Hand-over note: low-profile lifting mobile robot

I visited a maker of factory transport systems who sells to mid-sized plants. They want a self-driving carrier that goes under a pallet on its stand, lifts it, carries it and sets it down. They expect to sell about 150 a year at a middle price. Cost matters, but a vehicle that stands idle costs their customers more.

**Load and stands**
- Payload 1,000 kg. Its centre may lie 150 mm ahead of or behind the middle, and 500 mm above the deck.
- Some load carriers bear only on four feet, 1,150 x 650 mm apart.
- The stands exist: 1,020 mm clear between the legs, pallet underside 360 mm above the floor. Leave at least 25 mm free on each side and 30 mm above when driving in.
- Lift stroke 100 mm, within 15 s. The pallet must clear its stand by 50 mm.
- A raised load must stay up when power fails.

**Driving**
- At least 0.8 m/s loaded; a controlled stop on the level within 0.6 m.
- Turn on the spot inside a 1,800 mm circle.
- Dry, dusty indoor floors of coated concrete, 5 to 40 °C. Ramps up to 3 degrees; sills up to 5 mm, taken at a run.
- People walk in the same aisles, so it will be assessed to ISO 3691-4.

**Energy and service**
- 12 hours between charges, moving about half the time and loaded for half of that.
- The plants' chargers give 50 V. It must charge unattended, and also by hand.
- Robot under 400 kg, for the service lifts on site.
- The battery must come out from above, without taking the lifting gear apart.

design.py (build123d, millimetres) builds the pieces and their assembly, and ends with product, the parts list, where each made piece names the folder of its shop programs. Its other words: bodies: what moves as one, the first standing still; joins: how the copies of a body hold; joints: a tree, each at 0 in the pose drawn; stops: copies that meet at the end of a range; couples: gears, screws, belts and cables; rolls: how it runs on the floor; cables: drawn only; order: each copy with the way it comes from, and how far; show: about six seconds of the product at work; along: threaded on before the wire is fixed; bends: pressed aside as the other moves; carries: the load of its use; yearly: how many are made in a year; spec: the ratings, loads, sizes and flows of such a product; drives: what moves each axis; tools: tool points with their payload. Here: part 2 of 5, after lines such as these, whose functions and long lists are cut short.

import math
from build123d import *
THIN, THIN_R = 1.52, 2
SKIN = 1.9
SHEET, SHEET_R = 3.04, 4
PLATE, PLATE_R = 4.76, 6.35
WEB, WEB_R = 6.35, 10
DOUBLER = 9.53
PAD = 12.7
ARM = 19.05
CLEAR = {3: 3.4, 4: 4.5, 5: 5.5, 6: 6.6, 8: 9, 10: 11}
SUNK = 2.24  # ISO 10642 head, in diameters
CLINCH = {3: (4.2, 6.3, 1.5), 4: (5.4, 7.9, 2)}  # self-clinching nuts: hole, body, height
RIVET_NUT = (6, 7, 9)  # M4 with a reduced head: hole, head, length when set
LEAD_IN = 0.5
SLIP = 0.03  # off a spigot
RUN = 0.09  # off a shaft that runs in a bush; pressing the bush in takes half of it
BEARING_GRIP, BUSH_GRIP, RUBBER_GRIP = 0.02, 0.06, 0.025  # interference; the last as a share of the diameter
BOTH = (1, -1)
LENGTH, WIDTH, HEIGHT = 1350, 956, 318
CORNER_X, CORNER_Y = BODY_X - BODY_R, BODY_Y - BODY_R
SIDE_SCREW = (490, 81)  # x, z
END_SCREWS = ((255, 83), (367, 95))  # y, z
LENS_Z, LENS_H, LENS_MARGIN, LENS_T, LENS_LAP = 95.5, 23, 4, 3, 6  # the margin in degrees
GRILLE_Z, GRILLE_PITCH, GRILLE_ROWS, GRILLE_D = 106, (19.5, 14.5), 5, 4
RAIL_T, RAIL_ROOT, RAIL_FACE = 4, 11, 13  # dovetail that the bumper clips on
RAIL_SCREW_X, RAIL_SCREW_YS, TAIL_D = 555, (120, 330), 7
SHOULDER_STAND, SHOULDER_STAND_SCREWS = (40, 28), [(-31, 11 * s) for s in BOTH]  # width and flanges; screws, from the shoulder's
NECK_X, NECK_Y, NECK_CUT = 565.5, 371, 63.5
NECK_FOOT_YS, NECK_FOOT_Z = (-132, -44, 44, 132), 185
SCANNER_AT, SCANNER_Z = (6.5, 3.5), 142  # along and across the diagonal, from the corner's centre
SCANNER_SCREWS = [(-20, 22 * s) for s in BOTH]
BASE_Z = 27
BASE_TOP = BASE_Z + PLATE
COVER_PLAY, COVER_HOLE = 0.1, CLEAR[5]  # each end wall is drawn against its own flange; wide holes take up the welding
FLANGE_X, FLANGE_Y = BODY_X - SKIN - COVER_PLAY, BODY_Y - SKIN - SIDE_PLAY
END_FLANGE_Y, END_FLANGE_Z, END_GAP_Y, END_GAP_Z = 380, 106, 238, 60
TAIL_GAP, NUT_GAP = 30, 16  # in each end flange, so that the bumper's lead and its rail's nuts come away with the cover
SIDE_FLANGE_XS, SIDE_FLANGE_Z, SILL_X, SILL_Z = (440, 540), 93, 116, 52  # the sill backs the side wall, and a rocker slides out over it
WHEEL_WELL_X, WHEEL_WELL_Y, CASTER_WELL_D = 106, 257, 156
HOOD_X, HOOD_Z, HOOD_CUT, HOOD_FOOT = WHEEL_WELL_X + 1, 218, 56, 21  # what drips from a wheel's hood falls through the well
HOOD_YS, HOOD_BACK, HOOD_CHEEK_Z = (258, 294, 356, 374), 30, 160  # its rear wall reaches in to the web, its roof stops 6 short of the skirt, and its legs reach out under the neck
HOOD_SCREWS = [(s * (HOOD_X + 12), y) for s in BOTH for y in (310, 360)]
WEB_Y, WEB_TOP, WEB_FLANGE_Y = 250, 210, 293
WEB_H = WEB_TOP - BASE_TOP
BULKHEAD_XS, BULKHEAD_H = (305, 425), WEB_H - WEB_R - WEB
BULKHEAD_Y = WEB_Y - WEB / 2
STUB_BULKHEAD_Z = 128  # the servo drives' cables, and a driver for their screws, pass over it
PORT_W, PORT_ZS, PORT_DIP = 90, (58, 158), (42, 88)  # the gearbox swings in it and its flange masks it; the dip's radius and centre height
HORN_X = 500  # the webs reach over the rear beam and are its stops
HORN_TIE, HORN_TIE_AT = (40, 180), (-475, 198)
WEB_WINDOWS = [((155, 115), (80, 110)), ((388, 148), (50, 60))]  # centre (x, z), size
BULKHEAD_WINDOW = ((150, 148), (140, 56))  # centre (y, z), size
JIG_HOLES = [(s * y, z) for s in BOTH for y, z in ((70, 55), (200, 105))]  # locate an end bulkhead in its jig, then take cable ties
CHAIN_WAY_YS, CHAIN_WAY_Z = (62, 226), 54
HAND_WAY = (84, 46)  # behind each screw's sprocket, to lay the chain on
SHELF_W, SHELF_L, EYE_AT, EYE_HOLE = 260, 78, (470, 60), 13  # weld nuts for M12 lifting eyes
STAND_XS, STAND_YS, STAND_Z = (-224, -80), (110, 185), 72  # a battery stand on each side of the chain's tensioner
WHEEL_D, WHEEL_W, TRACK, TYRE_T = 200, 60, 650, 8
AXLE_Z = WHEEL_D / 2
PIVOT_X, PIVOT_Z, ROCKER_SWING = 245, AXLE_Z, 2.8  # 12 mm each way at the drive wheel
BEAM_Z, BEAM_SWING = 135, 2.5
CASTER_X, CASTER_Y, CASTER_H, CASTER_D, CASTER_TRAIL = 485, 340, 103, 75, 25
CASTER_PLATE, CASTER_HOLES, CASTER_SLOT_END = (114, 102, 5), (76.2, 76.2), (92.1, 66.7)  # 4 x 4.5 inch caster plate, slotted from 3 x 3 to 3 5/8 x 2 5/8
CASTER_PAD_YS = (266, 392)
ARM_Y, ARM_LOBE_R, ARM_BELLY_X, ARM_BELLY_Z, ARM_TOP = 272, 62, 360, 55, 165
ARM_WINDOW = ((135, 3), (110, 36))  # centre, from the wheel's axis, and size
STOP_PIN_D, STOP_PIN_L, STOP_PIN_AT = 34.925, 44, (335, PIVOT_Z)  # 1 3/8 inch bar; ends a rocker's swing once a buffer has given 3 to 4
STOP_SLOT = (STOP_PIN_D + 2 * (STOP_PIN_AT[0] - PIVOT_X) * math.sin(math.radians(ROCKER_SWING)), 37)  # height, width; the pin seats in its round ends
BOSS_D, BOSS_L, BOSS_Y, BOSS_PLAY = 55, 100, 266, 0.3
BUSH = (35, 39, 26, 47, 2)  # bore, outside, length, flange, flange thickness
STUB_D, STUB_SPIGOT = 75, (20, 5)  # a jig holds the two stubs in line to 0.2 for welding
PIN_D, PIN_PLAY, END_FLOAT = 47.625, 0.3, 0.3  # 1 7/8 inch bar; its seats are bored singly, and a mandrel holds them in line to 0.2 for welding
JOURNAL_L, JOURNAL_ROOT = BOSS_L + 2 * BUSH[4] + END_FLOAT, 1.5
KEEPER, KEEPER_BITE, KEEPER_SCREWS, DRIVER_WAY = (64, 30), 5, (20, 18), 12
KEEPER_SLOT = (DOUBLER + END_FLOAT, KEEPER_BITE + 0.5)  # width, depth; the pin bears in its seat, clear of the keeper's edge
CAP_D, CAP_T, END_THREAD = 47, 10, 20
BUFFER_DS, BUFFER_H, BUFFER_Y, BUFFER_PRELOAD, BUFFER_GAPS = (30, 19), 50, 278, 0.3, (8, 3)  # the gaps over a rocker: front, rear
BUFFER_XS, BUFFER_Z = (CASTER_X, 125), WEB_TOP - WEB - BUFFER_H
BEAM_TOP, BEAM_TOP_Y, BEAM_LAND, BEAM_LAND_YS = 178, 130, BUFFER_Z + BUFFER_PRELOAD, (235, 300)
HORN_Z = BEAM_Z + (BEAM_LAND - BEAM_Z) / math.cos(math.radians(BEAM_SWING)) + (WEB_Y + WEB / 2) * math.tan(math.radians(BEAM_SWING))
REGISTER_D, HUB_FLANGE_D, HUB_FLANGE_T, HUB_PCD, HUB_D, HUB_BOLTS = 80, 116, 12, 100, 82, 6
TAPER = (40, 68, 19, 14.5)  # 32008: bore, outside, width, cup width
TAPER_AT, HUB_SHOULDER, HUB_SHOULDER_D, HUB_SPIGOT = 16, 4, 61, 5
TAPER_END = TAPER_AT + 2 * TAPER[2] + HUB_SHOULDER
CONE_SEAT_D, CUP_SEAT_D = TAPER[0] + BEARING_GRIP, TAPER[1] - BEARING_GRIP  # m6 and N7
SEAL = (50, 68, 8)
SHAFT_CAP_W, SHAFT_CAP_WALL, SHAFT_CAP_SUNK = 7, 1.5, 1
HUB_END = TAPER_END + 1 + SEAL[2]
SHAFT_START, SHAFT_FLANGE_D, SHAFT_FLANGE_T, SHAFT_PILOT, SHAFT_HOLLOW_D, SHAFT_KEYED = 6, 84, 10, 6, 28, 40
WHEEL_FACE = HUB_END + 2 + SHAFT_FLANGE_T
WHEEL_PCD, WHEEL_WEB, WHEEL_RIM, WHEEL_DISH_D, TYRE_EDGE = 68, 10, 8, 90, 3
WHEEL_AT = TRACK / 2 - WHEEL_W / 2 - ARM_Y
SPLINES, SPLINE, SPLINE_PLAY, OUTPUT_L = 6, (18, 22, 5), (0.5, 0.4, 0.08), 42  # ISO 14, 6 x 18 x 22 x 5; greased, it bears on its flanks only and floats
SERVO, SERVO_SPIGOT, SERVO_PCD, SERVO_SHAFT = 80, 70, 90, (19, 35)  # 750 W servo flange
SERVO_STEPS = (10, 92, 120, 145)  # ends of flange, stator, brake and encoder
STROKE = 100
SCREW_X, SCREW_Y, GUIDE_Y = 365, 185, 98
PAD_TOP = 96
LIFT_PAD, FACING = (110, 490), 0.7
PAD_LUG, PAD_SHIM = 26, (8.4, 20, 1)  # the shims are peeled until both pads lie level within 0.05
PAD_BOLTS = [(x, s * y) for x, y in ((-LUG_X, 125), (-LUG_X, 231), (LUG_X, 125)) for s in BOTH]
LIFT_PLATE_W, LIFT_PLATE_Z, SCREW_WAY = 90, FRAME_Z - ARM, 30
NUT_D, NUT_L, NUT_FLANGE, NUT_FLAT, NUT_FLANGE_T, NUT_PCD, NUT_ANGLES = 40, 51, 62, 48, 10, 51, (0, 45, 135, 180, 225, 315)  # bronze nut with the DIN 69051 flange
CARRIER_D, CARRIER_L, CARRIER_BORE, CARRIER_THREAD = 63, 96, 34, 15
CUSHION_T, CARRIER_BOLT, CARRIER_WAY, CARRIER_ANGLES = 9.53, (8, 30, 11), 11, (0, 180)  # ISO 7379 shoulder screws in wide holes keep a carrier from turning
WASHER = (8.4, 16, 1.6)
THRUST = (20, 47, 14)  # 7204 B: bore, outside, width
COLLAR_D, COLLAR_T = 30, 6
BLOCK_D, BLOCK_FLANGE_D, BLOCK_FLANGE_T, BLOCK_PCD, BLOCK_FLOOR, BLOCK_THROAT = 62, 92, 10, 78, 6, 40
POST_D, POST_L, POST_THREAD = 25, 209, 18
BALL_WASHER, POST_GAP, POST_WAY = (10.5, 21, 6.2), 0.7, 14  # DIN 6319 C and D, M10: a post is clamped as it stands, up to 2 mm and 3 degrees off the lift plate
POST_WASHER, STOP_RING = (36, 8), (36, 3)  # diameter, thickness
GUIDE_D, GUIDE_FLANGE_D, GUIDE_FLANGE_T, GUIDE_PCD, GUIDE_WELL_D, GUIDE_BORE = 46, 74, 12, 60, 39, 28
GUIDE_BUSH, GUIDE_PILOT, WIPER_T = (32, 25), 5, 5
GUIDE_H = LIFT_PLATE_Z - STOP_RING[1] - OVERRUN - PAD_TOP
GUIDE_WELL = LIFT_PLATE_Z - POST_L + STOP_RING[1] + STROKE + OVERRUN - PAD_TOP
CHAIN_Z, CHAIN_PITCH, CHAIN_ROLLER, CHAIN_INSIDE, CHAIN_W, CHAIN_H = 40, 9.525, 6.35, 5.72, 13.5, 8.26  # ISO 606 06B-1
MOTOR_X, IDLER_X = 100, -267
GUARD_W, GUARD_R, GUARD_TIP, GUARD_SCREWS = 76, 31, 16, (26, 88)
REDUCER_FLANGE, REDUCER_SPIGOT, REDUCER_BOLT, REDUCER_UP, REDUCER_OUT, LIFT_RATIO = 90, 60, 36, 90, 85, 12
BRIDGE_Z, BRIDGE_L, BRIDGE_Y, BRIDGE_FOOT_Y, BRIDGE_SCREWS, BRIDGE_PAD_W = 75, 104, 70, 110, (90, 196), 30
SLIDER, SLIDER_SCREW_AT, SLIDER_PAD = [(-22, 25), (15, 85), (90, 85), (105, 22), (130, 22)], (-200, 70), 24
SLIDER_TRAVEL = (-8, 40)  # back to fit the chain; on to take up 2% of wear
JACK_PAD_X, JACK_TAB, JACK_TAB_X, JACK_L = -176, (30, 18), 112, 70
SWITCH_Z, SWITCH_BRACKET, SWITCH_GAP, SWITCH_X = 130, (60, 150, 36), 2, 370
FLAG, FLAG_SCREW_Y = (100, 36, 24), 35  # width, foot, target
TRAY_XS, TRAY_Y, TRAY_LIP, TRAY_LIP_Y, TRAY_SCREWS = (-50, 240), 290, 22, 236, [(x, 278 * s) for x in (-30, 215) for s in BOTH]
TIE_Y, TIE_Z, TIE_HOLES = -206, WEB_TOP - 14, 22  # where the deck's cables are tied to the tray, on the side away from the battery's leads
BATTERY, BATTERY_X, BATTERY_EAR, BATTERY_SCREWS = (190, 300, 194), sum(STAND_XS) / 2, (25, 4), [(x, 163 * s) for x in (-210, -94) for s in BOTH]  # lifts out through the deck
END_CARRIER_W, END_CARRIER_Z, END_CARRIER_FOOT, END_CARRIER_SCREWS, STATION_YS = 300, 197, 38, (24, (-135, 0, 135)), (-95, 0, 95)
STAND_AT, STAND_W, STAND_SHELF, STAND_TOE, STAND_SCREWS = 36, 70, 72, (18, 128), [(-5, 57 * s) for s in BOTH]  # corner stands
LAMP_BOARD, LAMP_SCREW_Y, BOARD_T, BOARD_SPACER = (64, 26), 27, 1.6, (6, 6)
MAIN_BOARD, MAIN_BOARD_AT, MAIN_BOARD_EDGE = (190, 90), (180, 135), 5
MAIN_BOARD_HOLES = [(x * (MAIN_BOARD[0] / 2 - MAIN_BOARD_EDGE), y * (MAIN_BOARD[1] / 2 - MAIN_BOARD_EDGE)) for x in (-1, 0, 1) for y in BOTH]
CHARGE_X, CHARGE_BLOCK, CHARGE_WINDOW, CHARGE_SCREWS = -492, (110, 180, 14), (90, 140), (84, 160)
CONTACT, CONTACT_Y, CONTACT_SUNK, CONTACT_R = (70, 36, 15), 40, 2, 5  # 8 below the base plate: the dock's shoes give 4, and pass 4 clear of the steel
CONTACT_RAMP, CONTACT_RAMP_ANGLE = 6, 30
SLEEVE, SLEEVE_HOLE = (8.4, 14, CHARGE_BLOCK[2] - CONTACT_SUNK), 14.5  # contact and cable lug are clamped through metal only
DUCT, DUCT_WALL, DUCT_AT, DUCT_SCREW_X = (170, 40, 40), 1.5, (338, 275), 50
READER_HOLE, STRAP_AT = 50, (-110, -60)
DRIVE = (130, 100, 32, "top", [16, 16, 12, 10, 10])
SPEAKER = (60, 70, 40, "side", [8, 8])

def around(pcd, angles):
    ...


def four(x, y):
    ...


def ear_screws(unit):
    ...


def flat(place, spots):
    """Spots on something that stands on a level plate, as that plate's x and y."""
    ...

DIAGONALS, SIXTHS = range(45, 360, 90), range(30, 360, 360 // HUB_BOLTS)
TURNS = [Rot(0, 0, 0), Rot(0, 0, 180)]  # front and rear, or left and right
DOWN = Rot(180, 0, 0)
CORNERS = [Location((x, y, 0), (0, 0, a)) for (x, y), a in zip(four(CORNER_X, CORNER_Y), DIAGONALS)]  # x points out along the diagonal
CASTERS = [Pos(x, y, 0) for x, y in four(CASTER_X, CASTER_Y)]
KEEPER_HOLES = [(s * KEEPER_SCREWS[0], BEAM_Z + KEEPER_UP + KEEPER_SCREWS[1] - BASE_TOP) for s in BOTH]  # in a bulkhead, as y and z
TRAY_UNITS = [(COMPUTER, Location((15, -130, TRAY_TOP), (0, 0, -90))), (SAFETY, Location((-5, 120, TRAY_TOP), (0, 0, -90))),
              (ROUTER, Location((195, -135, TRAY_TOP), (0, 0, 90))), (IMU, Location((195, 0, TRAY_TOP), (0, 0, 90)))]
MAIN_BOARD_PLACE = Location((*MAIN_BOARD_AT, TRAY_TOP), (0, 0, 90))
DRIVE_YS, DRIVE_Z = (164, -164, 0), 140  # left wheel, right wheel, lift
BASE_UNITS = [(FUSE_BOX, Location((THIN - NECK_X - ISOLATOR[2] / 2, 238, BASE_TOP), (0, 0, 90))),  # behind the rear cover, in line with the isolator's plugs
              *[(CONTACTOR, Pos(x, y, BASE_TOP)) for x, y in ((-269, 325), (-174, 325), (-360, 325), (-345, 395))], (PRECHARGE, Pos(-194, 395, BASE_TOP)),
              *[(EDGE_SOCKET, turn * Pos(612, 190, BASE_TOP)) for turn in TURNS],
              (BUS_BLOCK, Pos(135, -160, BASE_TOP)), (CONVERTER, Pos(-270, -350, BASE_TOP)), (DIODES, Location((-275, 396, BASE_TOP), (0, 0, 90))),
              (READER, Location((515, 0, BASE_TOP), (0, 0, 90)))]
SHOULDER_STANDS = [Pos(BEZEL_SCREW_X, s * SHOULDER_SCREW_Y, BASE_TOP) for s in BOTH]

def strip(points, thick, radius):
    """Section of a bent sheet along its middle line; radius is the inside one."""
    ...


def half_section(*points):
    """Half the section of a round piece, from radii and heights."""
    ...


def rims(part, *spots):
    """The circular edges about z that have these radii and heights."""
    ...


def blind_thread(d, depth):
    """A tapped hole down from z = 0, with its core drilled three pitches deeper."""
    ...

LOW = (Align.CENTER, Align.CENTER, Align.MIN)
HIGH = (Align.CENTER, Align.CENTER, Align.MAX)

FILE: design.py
# Chassis

def make_base_plate():
    """The floor of the chassis, with flanges that carry the covers and back the bumpers"""
    bend, tabs = PLATE_R + PLATE, [TAIL_GAP / 2, *[y - s * NUT_GAP / 2 for y in RAIL_SCREW_YS for s in BOTH], END_FLANGE_Y]
    with BuildPart() as base:
        with BuildSketch():
            RectangleRounded(2 * (FLANGE_X - bend), 2 * (FLANGE_Y - bend), FLANGE_X - bend - CORNER_X)
            with Locations([turn * Pos(0, WHEEL_WELL_Y) for turn in TURNS]):
                RectangleRounded(2 * WHEEL_WELL_X, WIDTH / 2, 10, align=(Align.CENTER, Align.MIN), mode=Mode.SUBTRACT)
            with Locations(CASTERS):
                Circle(CASTER_WELL_D / 2, mode=Mode.SUBTRACT)
            with Locations((CHARGE_X, 0)):
                RectangleRounded(*CHARGE_WINDOW, 10, mode=Mode.SUBTRACT)
            with Locations(tuple(BASE_UNITS[-1][1].position)[:2]):
                Circle(READER_HOLE / 2, mode=Mode.SUBTRACT)
            foot, ys = END_CARRIER_SCREWS
            threads = [spot for unit, place in BASE_UNITS for spot in flat(place, ear_screws(unit))] + [spot for corner in CORNERS for spot in flat(corner, STAND_SCREWS)]
            threads += [(s * (NECK_X + foot), y) for s in BOTH for y in ys] + flat(Pos(CHARGE_X, 0), four(CHARGE_SCREWS[0] / 2, CHARGE_SCREWS[1] / 2)) + [STRAP_AT]
            threads += [spot for stand in SHOULDER_STANDS for spot in flat(stand, SHOULDER_STAND_SCREWS)] + [spot for turn in TURNS for spot in flat(turn, HOOD_SCREWS)]
            with Locations(threads):
                Circle(4 / 2, mode=Mode.SUBTRACT)
            with Locations(flat(Pos(MOTOR_X, 0), four(BRIDGE_SCREWS[0] / 2, BRIDGE_SCREWS[1] / 2))):
                Circle(CLEAR[8] / 2, mode=Mode.SUBTRACT)  # room for the tips of the bridge's screws
        extrude(amount=PLATE)
        for s in BOTH:
            x, y = s * (FLANGE_X - PLATE / 2), s * (FLANGE_Y - PLATE / 2)
            across = strip([(x - s * bend, PLATE / 2), (x, PLATE / 2), (x, END_FLANGE_Z - BASE_Z)], PLATE, PLATE_R)
            side = strip([(y - s * bend, PLATE / 2), (y, PLATE / 2), (y, SIDE_FLANGE_Z - BASE_Z)], PLATE, PLATE_R)
            for end in BOTH:
                extrude(Plane.YZ.offset(end * SILL_X) * side, SIDE_FLANGE_XS[1] - SILL_X, dir=(end, 0, 0))
                for near, far in zip(tabs[::2], tabs[1::2]):
                    extrude(Plane.XZ.offset(end * near) * across, far - near, dir=(0, -end, 0))
        with BuildSketch(Plane.YZ):
            with Locations((0, END_GAP_Z - BASE_Z)):
                RectangleRounded(2 * END_GAP_Y, END_FLANGE_Z, 10, align=(Align.CENTER, Align.MIN))
            with Locations([(s * y, z - BASE_Z) for s in BOTH for y, z in END_SCREWS]):
                Circle(4 / 2)
        extrude(amount=LENGTH, both=True, mode=Mode.SUBTRACT)
        with BuildSketch(Plane.XZ):
            with Locations((0, SILL_Z - BASE_Z)):
                RectangleRounded(2 * SIDE_FLANGE_XS[0], SIDE_FLANGE_Z, 10, align=(Align.CENTER, Align.MIN))
            with Locations([(s * SIDE_SCREW[0], SIDE_SCREW[1] - BASE_Z) for s in BOTH]):
                Circle(4 / 2)
        extrude(amount=WIDTH, both=True, mode=Mode.SUBTRACT)
    return base.part


def make_long_web():
    """Stands on the base plate along x; its flange points to +y and carries the tray and the buffers"""
    with BuildPart() as web:
        extrude(Plane.YZ * strip([(0, 0), (0, WEB_H - WEB / 2), (WEB_FLANGE_Y - WEB_Y, WEB_H - WEB / 2)], WEB, WEB_R), HORN_X, both=True)
        with BuildSketch(Plane.XZ):
            with Locations((0, PORT_ZS[0] - BASE_TOP)):
                RectangleRounded(PORT_W, PORT_ZS[1] - PORT_ZS[0], 10, align=(Align.CENTER, Align.MIN))
            with Locations((0, PORT_DIP[1] - BASE_TOP)):
                Circle(PORT_DIP[0])
            for s in BOTH:
                for (x, z), size in WEB_WINDOWS:
                    with Locations((s * x, z - BASE_TOP)):
                        RectangleRounded(*size, 15)
                with Locations((s * (BULKHEAD_XS[1] + WEB / 2 + 8 + HORN_X / 2), 0)):
                    RectangleRounded(HORN_X, 2 * (HORN_Z - BASE_TOP), 15)
                with Locations((s * STOP_PIN_AT[0], STOP_PIN_AT[1] - BASE_TOP)):
                    SlotOverall(*STOP_SLOT, rotation=90)
                with Locations((s * PIVOT_X, PIVOT_Z - BASE_TOP)):
                    Circle((STUB_SPIGOT[0] + BOSS_PLAY) / 2)
        extrude(amount=WEB / 2, both=True, mode=Mode.SUBTRACT)
        with Locations([(s * x, BUFFER_Y - WEB_Y, WEB_H) for s in BOTH for x in BUFFER_XS]):
            Hole(8 / 2, WEB)
        with Locations([(s * x, y - WEB_Y, WEB_H) for s in BOTH for x, y in TRAY_SCREWS if y > 0]):
            Hole(6 / 2, WEB)
        with Locations([(s * DUCT_AT[0] + e * DUCT_SCREW_X, DUCT_AT[1] - WEB_Y, WEB_H) for s in BOTH for e in BOTH]):
            Hole(4 / 2, WEB)
    return web.part


def bulkhead_outline(windows=True, chain=True, pin=True, height=BULKHEAD_H):
    """A cross web, as y and z."""
    with BuildSketch() as outline:
        Rectangle(2 * BULKHEAD_Y, height, align=(Align.CENTER, Align.MIN))
        for s in BOTH:
            if windows:
                (y, z), size = BULKHEAD_WINDOW
                with Locations((s * y, z - BASE_TOP)):
                    RectangleRounded(*size, 15, mode=Mode.SUBTRACT)
            if chain:
                with Locations((s * sum(CHAIN_WAY_YS) / 2, 0)):
                    RectangleRounded(CHAIN_WAY_YS[1] - CHAIN_WAY_YS[0], 2 * (CHAIN_WAY_Z - BASE_TOP), 8, mode=Mode.SUBTRACT)
            else:
                with Locations((s * SCREW_Y, 0)):
                    RectangleRounded(HAND_WAY[0], 2 * HAND_WAY[1], 8, mode=Mode.SUBTRACT)
        if pin:
            with Locations((0, BEAM_Z - BASE_TOP)):
                Circle((PIN_D + PIN_PLAY) / 2, mode=Mode.SUBTRACT)
    return outline.sketch


def make_drive_bulkhead():
    """The servo drives give their heat to it"""
    with BuildPart() as bulkhead:
        extrude(bulkhead_outline(windows=False, pin=False), WEB / 2, both=True)
        with Locations([(y + x, DRIVE_Z - BASE_TOP) for y in DRIVE_YS for x, _ in ear_screws(DRIVE)]):
            Hole(4 / 2)
    return bulkhead.part


def make_stub_bulkhead():
    """A low cross web in line with the rockers' stubs; it keeps their bending off the long webs"""
    with BuildPart() as bulkhead:
        extrude(bulkhead_outline(windows=False, pin=False, height=STUB_BULKHEAD_Z - BASE_TOP), WEB / 2, both=True)
    return bulkhead.part


def make_pin_bulkhead():
    """A driver reaches the keeper's screws through it"""
    with BuildPart() as bulkhead:
        extrude(bulkhead_outline(), WEB / 2, both=True)
        with Locations(KEEPER_HOLES):
            Hole(DRIVER_WAY / 2)
    return bulkhead.part


def make_end_bulkhead():
    """Its shelf points to +x and takes the lifting eyes"""
    with BuildPart() as bulkhead:
        extrude(Plane.YZ * bulkhead_outline(chain=False), WEB / 2, both=True)
        extrude(Plane.XZ * strip([(0, BULKHEAD_H - 5), (0, WEB_H - WEB / 2), (SHELF_L, WEB_H - WEB / 2)], WEB, WEB_R), SHELF_W / 2, both=True)
        with Locations([Location((0, y, z - BASE_TOP), (0, 90, 0)) for y, z in JIG_HOLES]):
            Hole(CLEAR[6] / 2, WEB)
        with Locations([Location((0, s * SCREW_Y + e * GUARD_SCREWS[0], GUARD_SCREWS[1] - BASE_TOP), (0, 90, 0)) for s in BOTH for e in BOTH]):
            Hole(4 / 2, WEB)
        with Locations([Location((0, y, z), (0, 90, 0)) for y, z in KEEPER_HOLES]):
            Hole(6 / 2, WEB)
        with Locations([(EYE_AT[0] - BULKHEAD_XS[1], s * EYE_AT[1]) for s in BOTH]):
            Hole(EYE_HOLE / 2)
    return bulkhead.part


def make_horn_tie():
    """Welded across the rear shelf and a web's flange, so that the beam's buffer, 4.7 kN at the stop, cannot twist the web"""
    with BuildPart() as tie:
        with BuildSketch():
            RectangleRounded(*HORN_TIE, 5)
        extrude(amount=DOUBLER)
    return tie.part


def make_lift_pad(thick=PAD - FACING):
    """Bolted on shims between the bulkheads. Its faced top squares two bearing blocks and two guides, and its bores locate them"""
    with BuildPart() as pad:
        with BuildSketch() as outline:
            Rectangle(*LIFT_PAD)
            chamfer(outline.vertices(), 8)
        extrude(amount=thick)
        with GridLocations(0, 2 * SCREW_Y, 1, 2):
            Hole(BLOCK_D / 2)
            with Locations(around(BLOCK_PCD, DIAGONALS)):
                Hole(8 / 2)
        with GridLocations(0, 2 * GUIDE_Y, 1, 2):
            Hole(GUIDE_D / 2)
            with Locations(around(GUIDE_PCD, DIAGONALS)):
                Hole(6 / 2)
        with Locations([(SWITCH_X - SCREW_X + SWITCH_BRACKET[2] - 12, s * SWITCH_BRACKET[0] / 3) for s in BOTH]):
            Hole(6 / 2)
        with Locations(PAD_BOLTS):
            Hole(CLEAR[8] / 2)
    return pad.part


def make_pad_lug():
    """Welded on a bulkhead, under a lift pad"""
    with BuildPart() as lug:
        with BuildSketch():
            RectangleRounded(PAD_LUG, PAD_LUG, 2)
        extrude(amount=-ARM)
        Hole(8 / 2)
    return lug.part


def make_battery_stand():
    y, top = (STAND_YS[1] - STAND_YS[0] - SHEET) / 2, STAND_Z - BASE_TOP - SHEET / 2
    with BuildPart() as stand:
        extrude(Plane.YZ * strip([(-y, 0), (-y, top), (y, top), (y, 0)], SHEET, SHEET_R), (STAND_XS[1] - STAND_XS[0]) / 2, both=True)
        with Locations([(x - BATTERY_X, y - sum(STAND_YS) / 2) for x, y in BATTERY_SCREWS if y > 0]):
            Hole(CLEAR[6] / 2)
    return stand.part


def make_left_hood():
    """Stands on the base plate over a drive wheel, and keeps what the tread throws off the contactors and the chain"""
    back, inner, outer, cheek = HOOD_YS
    top, knee = HOOD_Z - BASE_TOP, HOOD_Z - HOOD_CUT - BASE_TOP
    front = [(HOOD_X + HOOD_FOOT, THIN / 2), (HOOD_X, THIN / 2), (HOOD_X, knee), (HOOD_X - HOOD_CUT, top)]
    rear = [(-x, z) for x, z in front]
    legs = [[*side[:2], (side[1][0], HOOD_CHEEK_Z - BASE_TOP)] for side in (front, rear)]
    with BuildPart() as hood:
        extrude(Plane.XZ.offset(-inner) * strip(front + rear[::-1], THIN, THIN_R), outer - inner, dir=(0, 1, 0))
        extrude(Plane.XZ.offset(-back) * strip([*rear[:3], (HOOD_BACK - HOOD_X, knee + HOOD_BACK)], THIN, THIN_R), inner - back, dir=(0, 1, 0))
        for leg in legs:
            extrude(Plane.XZ.offset(-outer) * strip(leg, THIN, THIN_R), cheek - outer, dir=(0, 1, 0))
        with Locations(HOOD_SCREWS):
            Hole(CLEAR[4] / 2, THIN)
    return hood.part


def make_right_hood():
    """The mirror image of the left one"""
    with BuildPart() as hood:
        add(make_left_hood())
        mirror(about=Plane.XZ, mode=Mode.REPLACE)
    return hood.part


def make_hood_cheek():
    """Welded across a hood's legs, between the wheel and the controls"""
    with BuildPart() as cheek:
        with BuildSketch():
            RectangleRounded(2 * HOOD_X + THIN + 4, HOOD_CHEEK_Z - BASE_TOP, 2, align=(Align.CENTER, Align.MIN))
        extrude(amount=-THIN)
    return cheek.part


def make_end_carrier():
    """Holds up an end of the neck, and the speaker or the isolator and charging socket; its outer face is x = 0"""
    foot, ys = END_CARRIER_SCREWS
    with BuildPart() as carrier:
        extrude(Plane.XZ * strip([(END_CARRIER_FOOT, SHEET / 2), (-SHEET / 2, SHEET / 2), (-SHEET / 2, END_CARRIER_Z - BASE_TOP)], SHEET, SHEET_R), END_CARRIER_W / 2, both=True)
        with Locations([(foot + THIN, y) for y in ys]):
            Hole(CLEAR[4] / 2)
        with BuildSketch(Plane.YZ):
            with Locations([(y, NECK_FOOT_Z - BASE_TOP) for y in NECK_FOOT_YS]):
                Circle(3 / 2)
            with Locations([(y, GRILLE_Z - BASE_TOP + z) for y in STATION_YS for z, _ in ear_screws(SPEAKER)]):
                Circle(CLINCH[4][0] / 2)
        extrude(amount=-SHEET, mode=Mode.SUBTRACT)
    return carrier.part


def corner_stand(shelf):
    """Stands in a corner, facing out along x, and carries a lamp board; with a shelf, a scanner too"""
    x, top, toe = STAND_AT - SHEET / 2, SCANNER_Z - BASE_TOP - SHEET / 2, STAND_SCREWS[0][0]
    upper = [(x, top), (STAND_AT - STAND_SHELF, top)] if shelf else [(x, LENS_Z + LAMP_BOARD[1] / 2 - BASE_TOP)]
    with BuildPart() as stand:
        extrude(Plane.XZ * strip([(toe, SHEET / 2), (x, SHEET / 2), *upper], SHEET, SHEET_R), STAND_W / 2, both=True)
        with BuildSketch(), Locations((toe, 0)):
            RectangleRounded(*STAND_TOE, 4)  # wider than the scanner, so that a driver reaches its screws
        extrude(amount=SHEET)
        with Locations(STAND_SCREWS):
            Hole(CLEAR[4] / 2, SHEET)
        with Locations([Location((x, s * LAMP_SCREW_Y, LENS_Z - BASE_TOP), (0, 90, 0)) for s in BOTH]):
            Hole(3 / 2, SHEET)
        if shelf:
            with Locations([(SCANNER_AT[0] + a, SCANNER_AT[1] + b, top) for a, b in SCANNER_SCREWS]):
                Hole(CLEAR[4] / 2, SHEET)
    return stand.part


def make_scanner_stand():
    return corner_stand(shelf=True)


def make_lamp_stand():
    return corner_stand(shelf=False)


def make_electronics_tray():
    left, right = TRAY_XS
    with BuildPart() as tray:
        with BuildSketch(), Locations(((left + right) / 2, 0)):
            RectangleRounded(right - left - 2 * (SHEET + SHEET_R), 2 * TRAY_Y, 6)
        extrude(amount=SHEET)
        lips = [(left + SHEET / 2, -TRAY_LIP), (left + SHEET / 2, SHEET / 2), (right - SHEET / 2, SHEET / 2), (right - SHEET / 2, -TRAY_LIP)]
        extrude(Plane.XZ * strip(lips, SHEET, SHEET_R), TRAY_LIP_Y, both=True)
        with Locations(TRAY_SCREWS):
            Hole(CLEAR[6] / 2)
        with Locations([spot for unit, place in TRAY_UNITS for spot in flat(place, ear_screws(unit))]):
            Hole(CLINCH[4][0] / 2)
        with Locations(flat(MAIN_BOARD_PLACE, MAIN_BOARD_HOLES)):
            Hole(CLINCH[3][0] / 2)
        with Locations(Plane.YZ.offset(left)), Locations((TIE_Y, TIE_Z - WEB_TOP)), GridLocations(TIE_HOLES, 0, 2, 1):
            Hole(CLEAR[4] / 2, SHEET)
    return tray.part

def make_charge_block():
    """Insulates the sliding contacts, which are keyed in its underside"""
    with BuildPart() as block:
        Box(*CHARGE_BLOCK, align=LOW)
        with BuildSketch(), GridLocations(0, 2 * CONTACT_Y, 1, 2):
            RectangleRounded(CONTACT[0] + 2 * COVER_PLAY, CONTACT[1] + 2 * COVER_PLAY, CONTACT_R + COVER_PLAY)
        extrude(amount=CONTACT_SUNK, mode=Mode.SUBTRACT)
        with GridLocations(0, 2 * CONTACT_Y, 1, 2):
            Hole(SLEEVE_HOLE / 2)
        with GridLocations(*CHARGE_SCREWS, 2, 2):
            Hole(CLEAR[4] / 2)
    return block.part


def make_charge_contact():
    """Its sliding face is on top, with a ramp at each end"""
    length, width, height = CONTACT
    with BuildPart() as contact:
        with BuildSketch():
            RectangleRounded(length, width, CONTACT_R)
        extrude(amount=height)
        with BuildSketch(Plane.XZ):
            Trapezoid(length + 2 * (height - CONTACT_RAMP) / math.tan(math.radians(CONTACT_RAMP_ANGLE)), height, CONTACT_RAMP_ANGLE, align=(Align.CENTER, Align.MIN))
        extrude(amount=width, both=True, mode=Mode.INTERSECT)
        with Locations((0, 0, height)):
            CounterSinkHole(CLEAR[8] / 2, SUNK * 8 / 2, counter_sink_angle=90)
    return contact.part


def make_interface_board():
    with BuildPart() as board:
        with BuildSketch():
            Rectangle(*MAIN_BOARD)
            with Locations(MAIN_BOARD_HOLES):
                Circle(3.2 / 2, mode=Mode.SUBTRACT)
        extrude(amount=BOARD_T)
    return board.part


def make_lamp_board():
    with BuildPart() as board:
        with BuildSketch():
            Rectangle(*LAMP_BOARD)
            with GridLocations(2 * LAMP_SCREW_Y, 0, 2, 1):
                Circle(3.2 / 2, mode=Mode.SUBTRACT)
        extrude(amount=BOARD_T)
    return board.part


# Rockers and beam

def make_rocker_arm():
    """Links a drive wheel to a front caster; drawn as x and z, with the wheel's axis at the origin"""
    seat, nose = CASTER_H + PAD, CASTER_X + CASTER_PLATE[0] / 2 - 8
    (front, rear), (front_land, rear_land) = BUFFER_XS, [BUFFER_Z - gap for gap in BUFFER_GAPS]
    corners = [(0, ARM_BELLY_Z), (ARM_BELLY_X, ARM_BELLY_Z), (CASTER_X - CASTER_PLATE[0] / 2 - 15, seat), (nose, seat), (nose, front_land),
               (front - 20, front_land), (front - 60, ARM_TOP), (rear + 60, ARM_TOP), (rear + 20, rear_land), (0, rear_land)]
    with BuildPart() as arm:
        with BuildSketch():
            Polygon(*[(x, z - AXLE_Z) for x, z in corners], align=None)
            Circle(ARM_LOBE_R)
            with Locations(ARM_WINDOW[0]):
                SlotOverall(*ARM_WINDOW[1], mode=Mode.SUBTRACT)
            with Locations((STOP_PIN_AT[0], STOP_PIN_AT[1] - AXLE_Z)):
                Circle((STOP_PIN_D + BOSS_PLAY) / 2, mode=Mode.SUBTRACT)
            with Locations((PIVOT_X, PIVOT_Z - AXLE_Z)):
                Circle((BOSS_D + BOSS_PLAY) / 2, mode=Mode.SUBTRACT)
        extrude(amount=ARM)
        Hole(REGISTER_D / 2)
        with Locations(around(HUB_PCD, SIXTHS)):
            Hole(CLEAR[8] / 2)
    return arm.part


def make_rear_beam():
    """Drawn as y and z, with its pivot at the origin; it is solid, because a sill at the casters bends and twists it"""
    seat, tip = CASTER_H + PAD, CASTER_PAD_YS[1] - 8
    half = [(BOSS_D, BEAM_Z - 44), (CASTER_PAD_YS[0] - 15, seat), (tip, seat), (tip, seat + 18), *[(y, BEAM_LAND) for y in BEAM_LAND_YS[::-1]], (BEAM_TOP_Y, BEAM_TOP)]
    with BuildPart() as beam:
        with BuildSketch():
            Polygon(*[(y, z - BEAM_Z) for y, z in half], *[(-y, z - BEAM_Z) for y, z in half[::-1]], align=None)
            Circle((BOSS_D + BOSS_PLAY) / 2, mode=Mode.SUBTRACT)
        extrude(amount=ARM / 2, both=True)
    return beam.part


def make_caster_pad():
    with BuildPart() as pad:
        with BuildSketch():
            with Locations((0, sum(CASTER_PAD_YS) / 2 - CASTER_Y)):
                RectangleRounded(CASTER_PLATE[0], CASTER_PAD_YS[1] - CASTER_PAD_YS[0], 10)
        extrude(amount=PAD)
        with GridLocations(*CASTER_HOLES, 2, 2):
            Hole(10 / 2)
    return pad.part


def make_pivot_boss():
    with BuildPart() as boss:
        Cylinder(BOSS_D / 2, BOSS_L, align=LOW)
        Hole(BUSH[1] / 2)
        chamfer(boss.edges().filter_by(GeomType.CIRCLE), 1)
    return boss.part


def make_stop_pin():
    """Welded in a rocker arm; it swings in a slot of the long web"""
    with BuildPart() as pin:
        Cylinder(STOP_PIN_D / 2, STOP_PIN_L, align=LOW)
        chamfer(pin.edges().filter_by(GeomType.CIRCLE), 1)
    return pin.part


def pivot_shaft(*body):
    """A shaft along z, from the radii and heights of its body; a journal stands on the last of them"""
    r, start, shoulder = (BUSH[0] - RUN) / 2, body[0][1], body[-1][1]
    end = shoulder + JOURNAL_L
    with BuildPart() as shaft:
        revolve(half_section((0, start), *body, (r, shoulder), (r, end), (0, end)), Axis.Z)
        chamfer(rims(shaft.part, (r, end), body[0], body[-1]), 1)
        fillet(rims(shaft.part, (r, shoulder)), JOURNAL_ROOT)
        with Locations((0, 0, end)):
            add(blind_thread(10, END_THREAD), mode=Mode.SUBTRACT)
    return shaft.part


STUB_Y, BEAM_PIN_X = WEB_Y + WEB / 2, WEB / 2 - BULKHEAD_XS[0]
STUB_SHOULDER = BOSS_Y - BUSH[4] - STUB_Y
BEAM_PIN_START, BEAM_PIN_SHOULDER = -5, CASTER_X - BOSS_L / 2 - BUSH[4] + BEAM_PIN_X
KEEPER_SLOT_AT = BULKHEAD_XS[1] - BULKHEAD_XS[0] - DOUBLER / 2


def make_rocker_stub():
    """Its flange is welded all round on a long web, where the stub bulkhead backs it"""
    d, length = STUB_SPIGOT
    return pivot_shaft((d / 2, -length), (d / 2, 0), (STUB_D / 2, 0), (STUB_D / 2, STUB_SHOULDER))


def make_beam_pin():
    """It has a flat slot on its +y side for the keeper"""
    with BuildPart() as pin:
        add(pivot_shaft((PIN_D / 2, BEAM_PIN_START), (PIN_D / 2, BEAM_PIN_SHOULDER)))
        with Locations((0, PIN_D / 2 - KEEPER_SLOT[1], KEEPER_SLOT_AT)):
            Box(PIN_D, PIN_D, KEEPER_SLOT[0], align=(Align.CENTER, Align.MIN, Align.CENTER), mode=Mode.SUBTRACT)
    return pin.part


def make_keeper_plate():
    with BuildPart() as keeper:
        with BuildSketch():
            RectangleRounded(*KEEPER, 3, align=(Align.CENTER, Align.MIN))
            with Locations([(s * KEEPER_SCREWS[0], KEEPER_SCREWS[1]) for s in BOTH]):
                Circle(CLEAR[6] / 2, mode=Mode.SUBTRACT)
        extrude(amount=DOUBLER)
    return keeper.part


def end_washer(d, thick, screw):
    with BuildPart() as washer:
        Cylinder(d / 2, thick, align=LOW)
        chamfer(washer.edges().filter_by(GeomType.CIRCLE), LEAD_IN)
        with Locations((0, 0, thick)):
            CounterSinkHole(CLEAR[screw] / 2, SUNK * screw / 2, counter_sink_angle=90)
    return washer.part


def make_pivot_cap():
    return end_washer(CAP_D, CAP_T, 10)


# Wheel unit

def make_wheel_hub():
    """Holds two taper roller bearings back to back and the lip seal"""
    start, flange, spigot, seat = ARM - HUB_SPIGOT, ARM + HUB_FLANGE_T, (REGISTER_D - SLIP) / 2, CUP_SEAT_D / 2
    inner = TAPER_AT + TAPER[2]
    with BuildPart() as hub:
        revolve(half_section((seat, start), (spigot, start), (spigot, ARM), (HUB_FLANGE_D / 2, ARM), (HUB_FLANGE_D / 2, flange), (HUB_D / 2, flange), (HUB_D / 2, HUB_END), (seat, HUB_END),
                             (seat, inner + HUB_SHOULDER), (HUB_SHOULDER_D / 2, inner + HUB_SHOULDER), (HUB_SHOULDER_D / 2, inner), (seat, inner)), Axis.Z)
        chamfer(rims(hub.part, (seat, start), (spigot, start), (HUB_FLANGE_D / 2, ARM), (HUB_FLANGE_D / 2, flange), (HUB_D / 2, HUB_END), (seat, HUB_END)), 1)
        with Locations(around(HUB_PCD, SIXTHS)):
            Hole(CLEAR[8] / 2)
    return hub.part


RELIEF = (TAPER_AT, 3, 1.1)  # the lock nut thread's run-out: place, width, depth


def spline_section(minor, major, width):
    with BuildSketch() as section:
        with PolarLocations(0, SPLINES):
            Rectangle(major, width, align=(Align.MIN, Align.CENTER))
        Circle(major / 2, mode=Mode.INTERSECT)
        Circle(minor / 2)
    return section.sketch


def make_wheel_shaft():
    """Hollow, and splined to the gearbox's output"""
    journal, flange, end, keyed = TAPER[0] / 2, WHEEL_FACE - SHAFT_FLANGE_T, WHEEL_FACE + SHAFT_PILOT, SHAFT_START + SHAFT_KEYED
    pilot, seat, bore, (z, width, depth) = journal - SLIP / 2, CONE_SEAT_D / 2, SPLINE[0] / 2, RELIEF
    with BuildPart() as shaft:
        revolve(half_section((bore, SHAFT_START), (journal, SHAFT_START), (journal, z), (journal - depth, z), (journal - depth, z + width), (seat, z + width),
                             (seat, TAPER_END), (SEAL[0] / 2, TAPER_END), (SEAL[0] / 2, flange), (SHAFT_FLANGE_D / 2, flange),
                             (SHAFT_FLANGE_D / 2, WHEEL_FACE), (pilot, WHEEL_FACE), (pilot, end), (SHAFT_HOLLOW_D / 2, end), (SHAFT_HOLLOW_D / 2, keyed), (bore, keyed)), Axis.Z)
        chamfer(rims(shaft.part, (bore, SHAFT_START), (journal, SHAFT_START), (SEAL[0] / 2, TAPER_END), (SHAFT_FLANGE_D / 2, flange), (SHAFT_FLANGE_D / 2, WHEEL_FACE), (pilot, end), (SHAFT_HOLLOW_D / 2, end)), 1)
        extrude(spline_section(*SPLINE), keyed, mode=Mode.SUBTRACT)
        with Locations(around(WHEEL_PCD, SIXTHS)):
            Hole(8 / 2)
    return shaft.part


def make_wheel_centre():
    """A dish that reaches back over the hub, so that the tread stands between the bearings"""
    rim, outside, pilot = WHEEL_D / 2 - TYRE_T, WHEEL_FACE + WHEEL_WEB, TAPER[0] / 2
    with BuildPart() as centre:
        revolve(half_section((rim - WHEEL_RIM, WHEEL_AT), (rim, WHEEL_AT), (rim, WHEEL_AT + WHEEL_W), (WHEEL_DISH_D / 2, outside), (pilot, outside), (pilot, WHEEL_FACE),
                             (rim - 2 * WHEEL_RIM, WHEEL_FACE), (rim - WHEEL_RIM, WHEEL_FACE - WHEEL_RIM)), Axis.Z)
        chamfer(rims(centre.part, (rim - WHEEL_RIM, WHEEL_AT), (pilot, WHEEL_FACE)), 1)
        with Locations(around(WHEEL_PCD, SIXTHS)):
            Hole(CLEAR[8] / 2)
    return centre.part


def make_tyre():
    """Thermoplastic urethane, 93 Shore A, moulded on the blasted and primed rim"""
    with BuildPart() as tyre:
        with Locations((0, 0, WHEEL_AT)):
            Cylinder(WHEEL_D / 2, WHEEL_W, align=LOW)
        fillet(tyre.edges().filter_by(GeomType.CIRCLE), TYRE_EDGE)
        Hole(WHEEL_D / 2 - TYRE_T)
    return tyre.part


# Lift

def make_bearing_block():
    """Takes a screw's pair of angular contact bearings; its flange seats on z = 0"""
    body, seat, floor = (BLOCK_D - SLIP) / 2, THRUST[1] / 2, BLOCK_FLANGE_T - 2 * THRUST[2]
    with BuildPart() as block:
        revolve(half_section((BLOCK_THROAT / 2, floor - BLOCK_FLOOR), (body, floor - BLOCK_FLOOR), (body, 0), (BLOCK_FLANGE_D / 2, 0), (BLOCK_FLANGE_D / 2, BLOCK_FLANGE_T),
                             (seat, BLOCK_FLANGE_T), (seat, floor), (BLOCK_THROAT / 2, floor)), Axis.Z)
        chamfer(rims(block.part, (body, floor - BLOCK_FLOOR), (BLOCK_FLANGE_D / 2, 0), (BLOCK_FLANGE_D / 2, BLOCK_FLANGE_T), (seat, BLOCK_FLANGE_T)), 1)
        with Locations(around(BLOCK_PCD, DIAGONALS)):
            Hole(CLEAR[8] / 2)
    return block.part


def make_bearing_cap():
    with BuildPart() as cap:
        with BuildSketch():
            Circle(BLOCK_FLANGE_D / 2 + 2)
            Circle(BLOCK_THROAT / 2, mode=Mode.SUBTRACT)
            with Locations(around(BLOCK_PCD, DIAGONALS)):
                Circle(CLEAR[8] / 2, mode=Mode.SUBTRACT)
        extrude(amount=SHEET)
    return cap.part


def make_screw_collar():
    with BuildPart() as collar:
        Cylinder(COLLAR_D / 2, COLLAR_T, align=LOW)
        Hole(THRUST[0] / 2 + 0.1)
        chamfer(collar.edges().filter_by(GeomType.CIRCLE), 0.3)
    return collar.part


def make_nut_carrier():
    """Stands on a lead nut's flange and pushes the lift plate up through a cushion; its bore is packed with grease for the thread"""
    seat, deep = NUT_D / 2, NUT_L - NUT_FLANGE_T + 2
    with BuildPart() as carrier:
        revolve(half_section((seat, 0), (CARRIER_D / 2, 0), (CARRIER_D / 2, CARRIER_L), (CARRIER_BORE / 2, CARRIER_L), (CARRIER_BORE / 2, deep), (seat, deep)), Axis.Z)
        chamfer(rims(carrier.part, (seat, 0), (CARRIER_D / 2, 0), (CARRIER_D / 2, CARRIER_L), (CARRIER_BORE / 2, CARRIER_L)), LEAD_IN)
        with Locations([Pos(x, y, 0) * DOWN for x, y in around(NUT_PCD, NUT_ANGLES)] + [Pos(x, y, CARRIER_L) for x, y in around(NUT_PCD, CARRIER_ANGLES)]):
            add(blind_thread(6, CARRIER_THREAD), mode=Mode.SUBTRACT)
    return carrier.part


def make_carrier_cushion():
    """80 Shore A; it keeps the deck's tilt off the lead nut and evens the four screws' loads"""
    with BuildPart() as cushion:
        with BuildSketch():
            Circle(CARRIER_D / 2)
            Circle(SCREW_WAY / 2, mode=Mode.SUBTRACT)
            with PolarLocations(CARRIER_D / 2, len(CARRIER_ANGLES)):
                SlotCenterToCenter(CARRIER_D - NUT_PCD, WASHER[0], mode=Mode.SUBTRACT)
        extrude(amount=CUSHION_T)
    return cushion.part


def make_guide_housing():
    """Two bronze bushes guide the post; the well's ceiling is the lift's upper stop, the top face its lower one"""
    seat, low, high = GUIDE_BUSH[0] / 2, GUIDE_WELL + GUIDE_BUSH[1], GUIDE_H - WIPER_T - GUIDE_BUSH[1]
    pilot = (GUIDE_D - SLIP) / 2
    with BuildPart() as housing:
        revolve(half_section((GUIDE_WELL_D / 2, -GUIDE_PILOT), (pilot, -GUIDE_PILOT), (pilot, 0), (GUIDE_FLANGE_D / 2, 0), (GUIDE_FLANGE_D / 2, GUIDE_FLANGE_T), (GUIDE_D / 2, GUIDE_FLANGE_T), (GUIDE_D / 2, GUIDE_H),
                             (seat, GUIDE_H), (seat, high), (GUIDE_BORE / 2, high), (GUIDE_BORE / 2, low), (seat, low), (seat, GUIDE_WELL), (GUIDE_WELL_D / 2, GUIDE_WELL)), Axis.Z)
        chamfer(rims(housing.part, (GUIDE_WELL_D / 2, -GUIDE_PILOT), (pilot, -GUIDE_PILOT), (GUIDE_FLANGE_D / 2, 0), (GUIDE_FLANGE_D / 2, GUIDE_FLANGE_T), (GUIDE_D / 2, GUIDE_H), (seat, GUIDE_H), (seat, GUIDE_WELL)), LEAD_IN)
        with Locations(around(GUIDE_PCD, DIAGONALS)):
            Hole(CLEAR[6] / 2)
    return housing.part


def make_guide_post():
    """The lift plate's underside is z = 0; it bears on a spherical washer that lies in the post's top"""
    r, pocket, floor = (POST_D - RUN) / 2, BALL_WASHER[1] / 2 + 0.1, -BALL_WASHER[2]
    with BuildPart() as post:
        revolve(half_section((0, -POST_L), (r, -POST_L), (r, -POST_GAP), (pocket, -POST_GAP), (pocket, floor), (0, floor)), Axis.Z)
        chamfer(rims(post.part, (r, -POST_L), (r, -POST_GAP), (pocket, -POST_GAP)), LEAD_IN)
        with Locations((0, 0, floor)):
            add(blind_thread(10, POST_THREAD), mode=Mode.SUBTRACT)
        with Locations(DOWN * Pos(0, 0, POST_L)):
            add(blind_thread(8, POST_THREAD), mode=Mode.SUBTRACT)
    return post.part


def make_post_washer():
    return end_washer(*POST_WASHER, 8)


def make_motor_bridge():
    """Holds the lift reducer over the chain"""
    y, top = BRIDGE_Y - PLATE / 2, BRIDGE_Z - BASE_TOP - WEB - PLATE / 2
    with BuildPart() as bridge:
        extrude(Plane.YZ * strip([(-BRIDGE_FOOT_Y, PLATE / 2), (-y, PLATE / 2), (-y, top), (y, top), (y, PLATE / 2), (BRIDGE_FOOT_Y, PLATE / 2)], PLATE, PLATE_R), BRIDGE_L / 2, both=True)
        Hole((REDUCER_SPIGOT + BOSS_PLAY) / 2)
        with GridLocations(2 * REDUCER_BOLT, 2 * REDUCER_BOLT, 2, 2):
            Hole(CLEAR[6] / 2)
        with GridLocations(*BRIDGE_SCREWS, 2, 2):
            Hole(CLEAR[6] / 2)
    return bridge.part


def make_bridge_pad():
    """Welded on the base plate under a foot of the bridge"""
    with BuildPart() as pad:
        with BuildSketch():
            RectangleRounded(BRIDGE_L, BRIDGE_PAD_W, 3)
        extrude(amount=WEB)
        with GridLocations(BRIDGE_SCREWS[0], 0, 2, 1):
            Hole(6 / 2)
    return pad.part


def make_slider_pad():
    """Welded on the base plate under the slider: two take its bolts, and the jack screw pushes on the third"""
    with BuildPart() as pad:
        with BuildSketch():
            RectangleRounded(SLIDER_PAD, SLIDER_PAD, 4)
        extrude(amount=ARM)
        Hole(8 / 2)
    return pad.part


def make_idler_slider():
    """A jack screw draws it along its slots to tension the chain; its bolts are reached with the battery lifted out"""
    x, y = SLIDER_SCREW_AT
    with BuildPart() as slider:
        with BuildSketch() as outline:
            Polygon(*[(u, -v) for u, v in SLIDER], *SLIDER[::-1], align=None)
            fillet(outline.vertices(), 6)
            Circle(CLEAR[8] / 2, mode=Mode.SUBTRACT)
            with Locations([(x - IDLER_X - sum(SLIDER_TRAVEL) / 2, s * y) for s in BOTH]):
                SlotCenterToCenter(SLIDER_TRAVEL[1] - SLIDER_TRAVEL[0], CLEAR[8], mode=Mode.SUBTRACT)
        extrude(amount=WEB)
    return slider.part


def make_jack_tab():
    """Welded under the slider's nose"""
    with BuildPart() as tab:
        with BuildSketch():
            Rectangle(*JACK_TAB)
        extrude(amount=PAD)
        Hole(8 / 2)
    return tab.part


def make_chain_guard():
    """Closes a hand way. Its tongue stands 2 behind the rollers, so that they cannot leave the teeth; the origin is the sprocket's centre"""
    x, (screw_y, screw_z) = BULKHEAD_XS[1] + (WEB + SHEET) / 2 - SCREW_X, GUARD_SCREWS
    with BuildPart() as guard:
        extrude(Plane.XZ * strip([(GUARD_TIP, 0), (x, 0), (x, screw_z + 8 - CHAIN_Z)], SHEET, SHEET_R), GUARD_W / 2, both=True)
        Hole(GUARD_R)
        with Locations([Location((x, s * screw_y, screw_z - CHAIN_Z), (0, 90, 0)) for s in BOTH]):
            Hole(CLEAR[4] / 2, SHEET)
    return guard.part


def make_switch_bracket():
    """Holds the two inductive switches that slow the lift for its last 12 mm; the face toward the flag is x = 0"""
    width, height, foot = SWITCH_BRACKET
    with BuildPart() as bracket:
        extrude(Plane.XZ * strip([(foot, SHEET / 2), (SHEET / 2, SHEET / 2), (SHEET / 2, height)], SHEET, SHEET_R), width / 2, both=True)
        with Locations([(foot - 12, s * width / 3) for s in BOTH]):
            Hole(CLEAR[6] / 2)
        with Locations([Location((0, 0, SWITCH_Z - PAD_TOP + z), (0, 90, 0)) for z in (0, STROKE)]):
            Hole(12.3 / 2)
    return bracket.part


def make_switch_flag():
    """Hangs under the front lift plate; only its lower bar comes before the switches"""
    width, foot, target = FLAG
    x, bottom = -foot / 3 - 8, SWITCH_Z - target / 2 - LIFT_PLATE_Z
    with BuildPart() as flag:
        extrude(Plane.XZ * strip([(x + foot, -SHEET / 2), (x, -SHEET / 2), (x, bottom)], SHEET, SHEET_R), width / 2, both=True)
        with BuildSketch(Plane.YZ), Locations((0, bottom + target)):
            RectangleRounded(width - 30, STROKE, 6, align=(Align.CENTER, Align.MIN))
        extrude(amount=-foot, mode=Mode.SUBTRACT)
        with GridLocations(0, 2 * FLAG_SCREW_Y, 1, 2):
            Hole(CLEAR[4] / 2)
    return flag.part


# Bought: fasteners

LUG_T, LUG_END = 2, Location((21, 0, 3.4), (0, 90, 0))
LARGE_WASHER, CONTACT_WASHER = (4.3, 12, 1), (8.4, 24, 2)
TAIL_WAY = RAIL_T + SKIN
KEY_AF = {3: 2.5, 4: 3, 5: 4, 6: 5, 8: 6, 10: 8}


def screw(d, length, head, key):
    """A socket screw from the outline of its head."""
    tip = 0.1 * d
    with BuildPart() as part:
        revolve(half_section((0, -length), (d / 2 - tip, -length), (d / 2, tip - length), *head, (0, head[-1][1])), Axis.Z)
        with BuildSketch(Plane.XY.offset(head[-1][1])):
            RegularPolygon(key / 2, 6, major_radius=False)
        extrude(amount=-0.4 * d, mode=Mode.SUBTRACT)
    return part.part


def make_cap_screw(d, length):
    r = {3: 5.5, 4: 7, 5: 8.5, 6: 10, 8: 13, 10: 16}[d] / 2
    return screw(d, length, [(d / 2, 0), (r, 0), (r, 0.9 * d), (r - 0.1 * d, d)], KEY_AF[d])


def make_button_screw(d, length):
    r = (10.5 if d == 6 else 1.9 * d) / 2
    return screw(d, length, [(d / 2, 0), (r, 0), (r, 0.08 * d), (0.8 * r, 0.34 * d), (0.5 * r, 0.55 * d)], {3: 2, 4: 2.5, 6: 4}[d])


def make_sunk_screw(d, length):
    r = SUNK * d / 2
    return screw(d, length, [(d / 2, d / 2 - r), (r, 0)], {4: 2.5, 8: 5, 10: 6}[d])


def make_set_screw(d, length):
    return screw(d, length, [(d / 2, 0)], d / 2)


def make_shoulder_screw():
    d, length, threaded = CARRIER_BOLT
    return screw(6, length + threaded, [(3, -length), (d / 2, -length), (d / 2, 0), (6.5, 0), (6.5, 5), (6, 5.5)], 4)


def make_ball_washer():
    """The conical seat and the spherical washer that tilts in it are drawn as one"""
    bore, outside, height = BALL_WASHER
    with BuildPart() as washer:
        revolve(half_section((bore / 2, 0), (outside / 2, 0), (outside / 2, height - 2), (outside / 2 - 2, height - 2), (outside / 2, height - 0.8), (outside / 2, height), (bore / 2, height)), Axis.Z)
    return washer.part


def make_ring(bore, outside, height):
    """Washers, spacers, plain bushes, wipers and stop rings."""
    with BuildPart() as ring:
        Cylinder(outside / 2, height, align=LOW)
        Hole(bore / 2)
    return ring.part


def make_grommet(hole, length, flange=False):
    """A rubber sleeve that lines a cable's way down from z = 0"""
    with BuildPart() as grommet:
        Cylinder(hole * (1 + RUBBER_GRIP) / 2, length + 1, align=HIGH)
        if flange:
            Cylinder(hole / 2 + 2, 1.5, align=LOW)
        Hole(hole * 0.35)
    return grommet.part


def make_nut(d, across, height, flange=0):
    with BuildPart() as nut:
        with BuildSketch():
            RegularPolygon(across / 2, 6, major_radius=False)
        extrude(amount=height)
        if flange:
            Cylinder(flange / 2, 0.2 * height, align=LOW)
        Hole(d / 2)
    return nut.part


def make_lock_nut(d, pitch, outside, width):
    with BuildPart() as nut:
        revolve(half_section((d / 2, 0), (outside / 2, 0), (outside / 2, 0.7 * width), (0.43 * outside, width), (d / 2, width)), Axis.Z)
        with PolarLocations(outside / 2, 4):
            Box(outside / 12, outside / 9, 3 * width, mode=Mode.SUBTRACT)
    return nut.part


def make_clinch_nut(d):
    hole, body, height = CLINCH[d]
    with BuildPart() as nut:
        revolve(half_section((d / 2, -0.9), (hole / 2, -0.9), (hole / 2, 0), (body / 2, 0), (body / 2, height), (d / 2, height)), Axis.Z)
    return nut.part


def make_rivet_nut():
    """Drawn without the fold that setting raises behind the wall"""
    hole, head, length = RIVET_NUT
    with BuildPart() as nut:
        revolve(half_section((2, -length), (hole / 2, -length), (hole / 2, (hole - head) / 2), (head / 2, 0), (2.35, 0), (2.35, -length / 2), (2, -length / 2)), Axis.Z)
    return nut.part


def make_wear_tape(size):
    with BuildPart() as tape:
        Box(*size, align=LOW)
    return tape.part


def make_insert():
    with BuildPart() as insert:
        Cylinder(2, 4, align=HIGH)
        Hole(3 / 2)
    return insert.part


def key_seat(width, length):
    with BuildPart() as seat:
        with BuildSketch():
            SlotOverall(length, width)
        extrude(amount=width)
    return seat.part


def make_key(width, length):
    """DIN 6885 form A."""
    with BuildPart() as key:
        add(key_seat(width, length))
        chamfer(key.edges().filter_by(Plane.XY), 0.3)
    return key.part


def key_top(shaft, width):
    return shaft / 2 + width / 2 - 0.5


def key_place(shaft, width, z):
    """A key that lies along z, on the +x side of its shaft."""
    return Location((key_top(shaft, width) - width, 0, z), (0, 90, 0))


def keyway(shaft, width):
    """What a key needs of a hub."""
    with BuildPart() as way:
        Box(key_top(shaft, width) + 0.3, width, 72, align=(Align.MIN, Align.CENTER, Align.CENTER))
    return way.part


def make_ring_terminal():
    """The wire leaves along +x."""
    with BuildPart() as lug:
        with BuildSketch():
            Circle(6.25)
            Rectangle(12, 6, align=(Align.MIN, Align.CENTER))
            Circle(4.2, mode=Mode.SUBTRACT)
        extrude(amount=LUG_T)
        with Locations(LUG_END):
            Cylinder(3.4, 10, align=HIGH)
    return lug.part


# Bought: running gear

def make_flanged_bush():
    bore, outside, length, flange, thick = BUSH
    outside += BUSH_GRIP
    with BuildPart() as bush:
        revolve(half_section((bore / 2, thick - length), (outside / 2 - 0.4, thick - length), (outside / 2, thick - length + 1), (outside / 2, 0), (flange / 2, 0), (flange / 2, thick),
                             (bore / 2 + JOURNAL_ROOT, thick), (bore / 2, thick - JOURNAL_ROOT)), Axis.Z)
    return bush.part


def make_buffer():
    """Its stud points up from z = 0."""
    root, tip = BUFFER_DS
    with BuildPart() as buffer:
        revolve(half_section((0, -BUFFER_H), (tip / 2, -BUFFER_H), (root / 2, 0), (4, 0), (4, 6), (0, 6)), Axis.Z)
    return buffer.part


def make_taper_cup():
    """Its back is z = 0."""
    _, outside, _, width = TAPER
    with BuildPart() as cup:
        revolve(half_section((28.5, 0), (outside / 2 - 1, 0), (outside / 2, 1), (outside / 2, width), (32.1, width)), Axis.Z)
    return cup.part


def make_taper_cone():
    """The inner ring with its cage of rollers."""
    bore, _, width, cup = TAPER
    with BuildPart() as cone:
        revolve(half_section((bore / 2, 0), (24, 0), (24, 1.5), (28.8, 1.5), (32, cup), (27.5, cup + 2), (27, width), (bore / 2 + 1, width), (bore / 2, width - 1)), Axis.Z)
    return cone.part


def make_hub_seal():
    bore, outside, width = SEAL[0] / 2, SEAL[1] / 2 + 0.1, SEAL[2] / 2  # the rubber case is made oversize
    with BuildPart() as seal:
        revolve(half_section((outside, 0), (outside, 2 * width), (bore + 1, 2 * width), (bore, 2), (bore + 2.5, 1), (bore + 3, 2 * width - 2), (outside - 2, 2 * width - 2), (outside - 2, 0)), Axis.Z)
    return seal.part


def make_shaft_cap():
    """Closes the hollow wheel shaft, and keeps grit out of the spline and the bearings; its face is z = 0."""
    outside = SHAFT_HOLLOW_D / 2 + 0.1  # the rubber case is made oversize
    with BuildPart() as cap:
        Cylinder(outside, SHAFT_CAP_W, align=HIGH)
        chamfer(rims(cap.part, (outside, -SHAFT_CAP_W)), LEAD_IN)
        with Locations((0, 0, -SHAFT_CAP_WALL)):
            Cylinder(outside - SHAFT_CAP_WALL, SHAFT_CAP_W, align=HIGH, mode=Mode.SUBTRACT)
    return cap.part


def make_caster_plate():
    with BuildPart() as plate:
        with BuildSketch(Plane.XY.offset(CASTER_H)):
            RectangleRounded(*CASTER_PLATE[:2], 10)
            for near, far in zip(four(CASTER_HOLES[0] / 2, CASTER_HOLES[1] / 2), four(CASTER_SLOT_END[0] / 2, CASTER_SLOT_END[1] / 2)):
                SlotCenterPoint((Vector(near) + Vector(far)) / 2, far, CLEAR[10], mode=Mode.SUBTRACT)
        extrude(amount=-CASTER_PLATE[2])
        with Locations((0, 0, CASTER_H)):
            Cylinder(35, 14, align=HIGH)
        Hole(20)
    return plate.part


def make_caster_fork():
    """A swivel race and a single leg, with an axle to each side."""
    crown = CASTER_H - 14
    with BuildPart() as fork:
        revolve(half_section((0, crown - 9), (30, crown - 9), (35, crown - 4), (35, crown), (19.95, crown), (19.95, CASTER_H - 2), (0, CASTER_H - 2)), Axis.Z)
        with BuildSketch(Plane.XZ):
            Polygon((-29, crown - 8), (-CASTER_TRAIL - 15, CASTER_D / 2), (-CASTER_TRAIL + 12, CASTER_D / 2 - 9), (25, crown - 8), align=None)
            with Locations((-CASTER_TRAIL, CASTER_D / 2)):
                Circle(15)
        extrude(amount=5.5, both=True)
        with Locations(Location((-CASTER_TRAIL, 0, CASTER_D / 2), (90, 0, 0))):
            Cylinder(7.5, 58)
            with Locations((0, 0, 27.5), (0, 0, -27.5)):
                Cylinder(12, 3)
    return fork.part


def make_caster_wheel():
    with BuildPart() as wheel:
        revolve(half_section((7.55, 6), (CASTER_D / 2, 6), (CASTER_D / 2, 29), (26, 29), (24, 25.8), (7.55, 25.8)), Axis.Z)
        fillet(rims(wheel.part, (CASTER_D / 2, 6), (CASTER_D / 2, 29)), 3)
    return wheel.part


# Bought: motors and gears

SERVO_PLUGS = [Location((0, SERVO / 2 - 4, -(a + b) / 2), (-90, 0, 0)) for a, b in zip(SERVO_STEPS[1:], SERVO_STEPS[2:])]  # power and brake; encoder
SERVO_PLUG_L, SERVO_KEY = 18, (6, 25)
SERVO_KEY_AT = key_place(SERVO_SHAFT[0], SERVO_KEY[0], 20)


def make_servo_stator():
    flange, end = SERVO_STEPS[:2]
    with BuildPart() as stator:
        with BuildSketch():
            RectangleRounded(SERVO, SERVO, 8)
            with Locations(around(SERVO_PCD, DIAGONALS)):
                Circle(CLEAR[6] / 2, mode=Mode.SUBTRACT)
        extrude(amount=-flange)
        Cylinder(SERVO / 2 - 1, end, align=HIGH)
        Cylinder((SERVO_SPIGOT - SLIP) / 2, 3, align=LOW)
        revolve(half_section((0, 3), (10, 3), (10, -12), (21, -12), (21, 8 - end), (6.05, 8 - end), (6.05, -end), (0, -end)), Axis.Z, mode=Mode.SUBTRACT)
    return stator.part
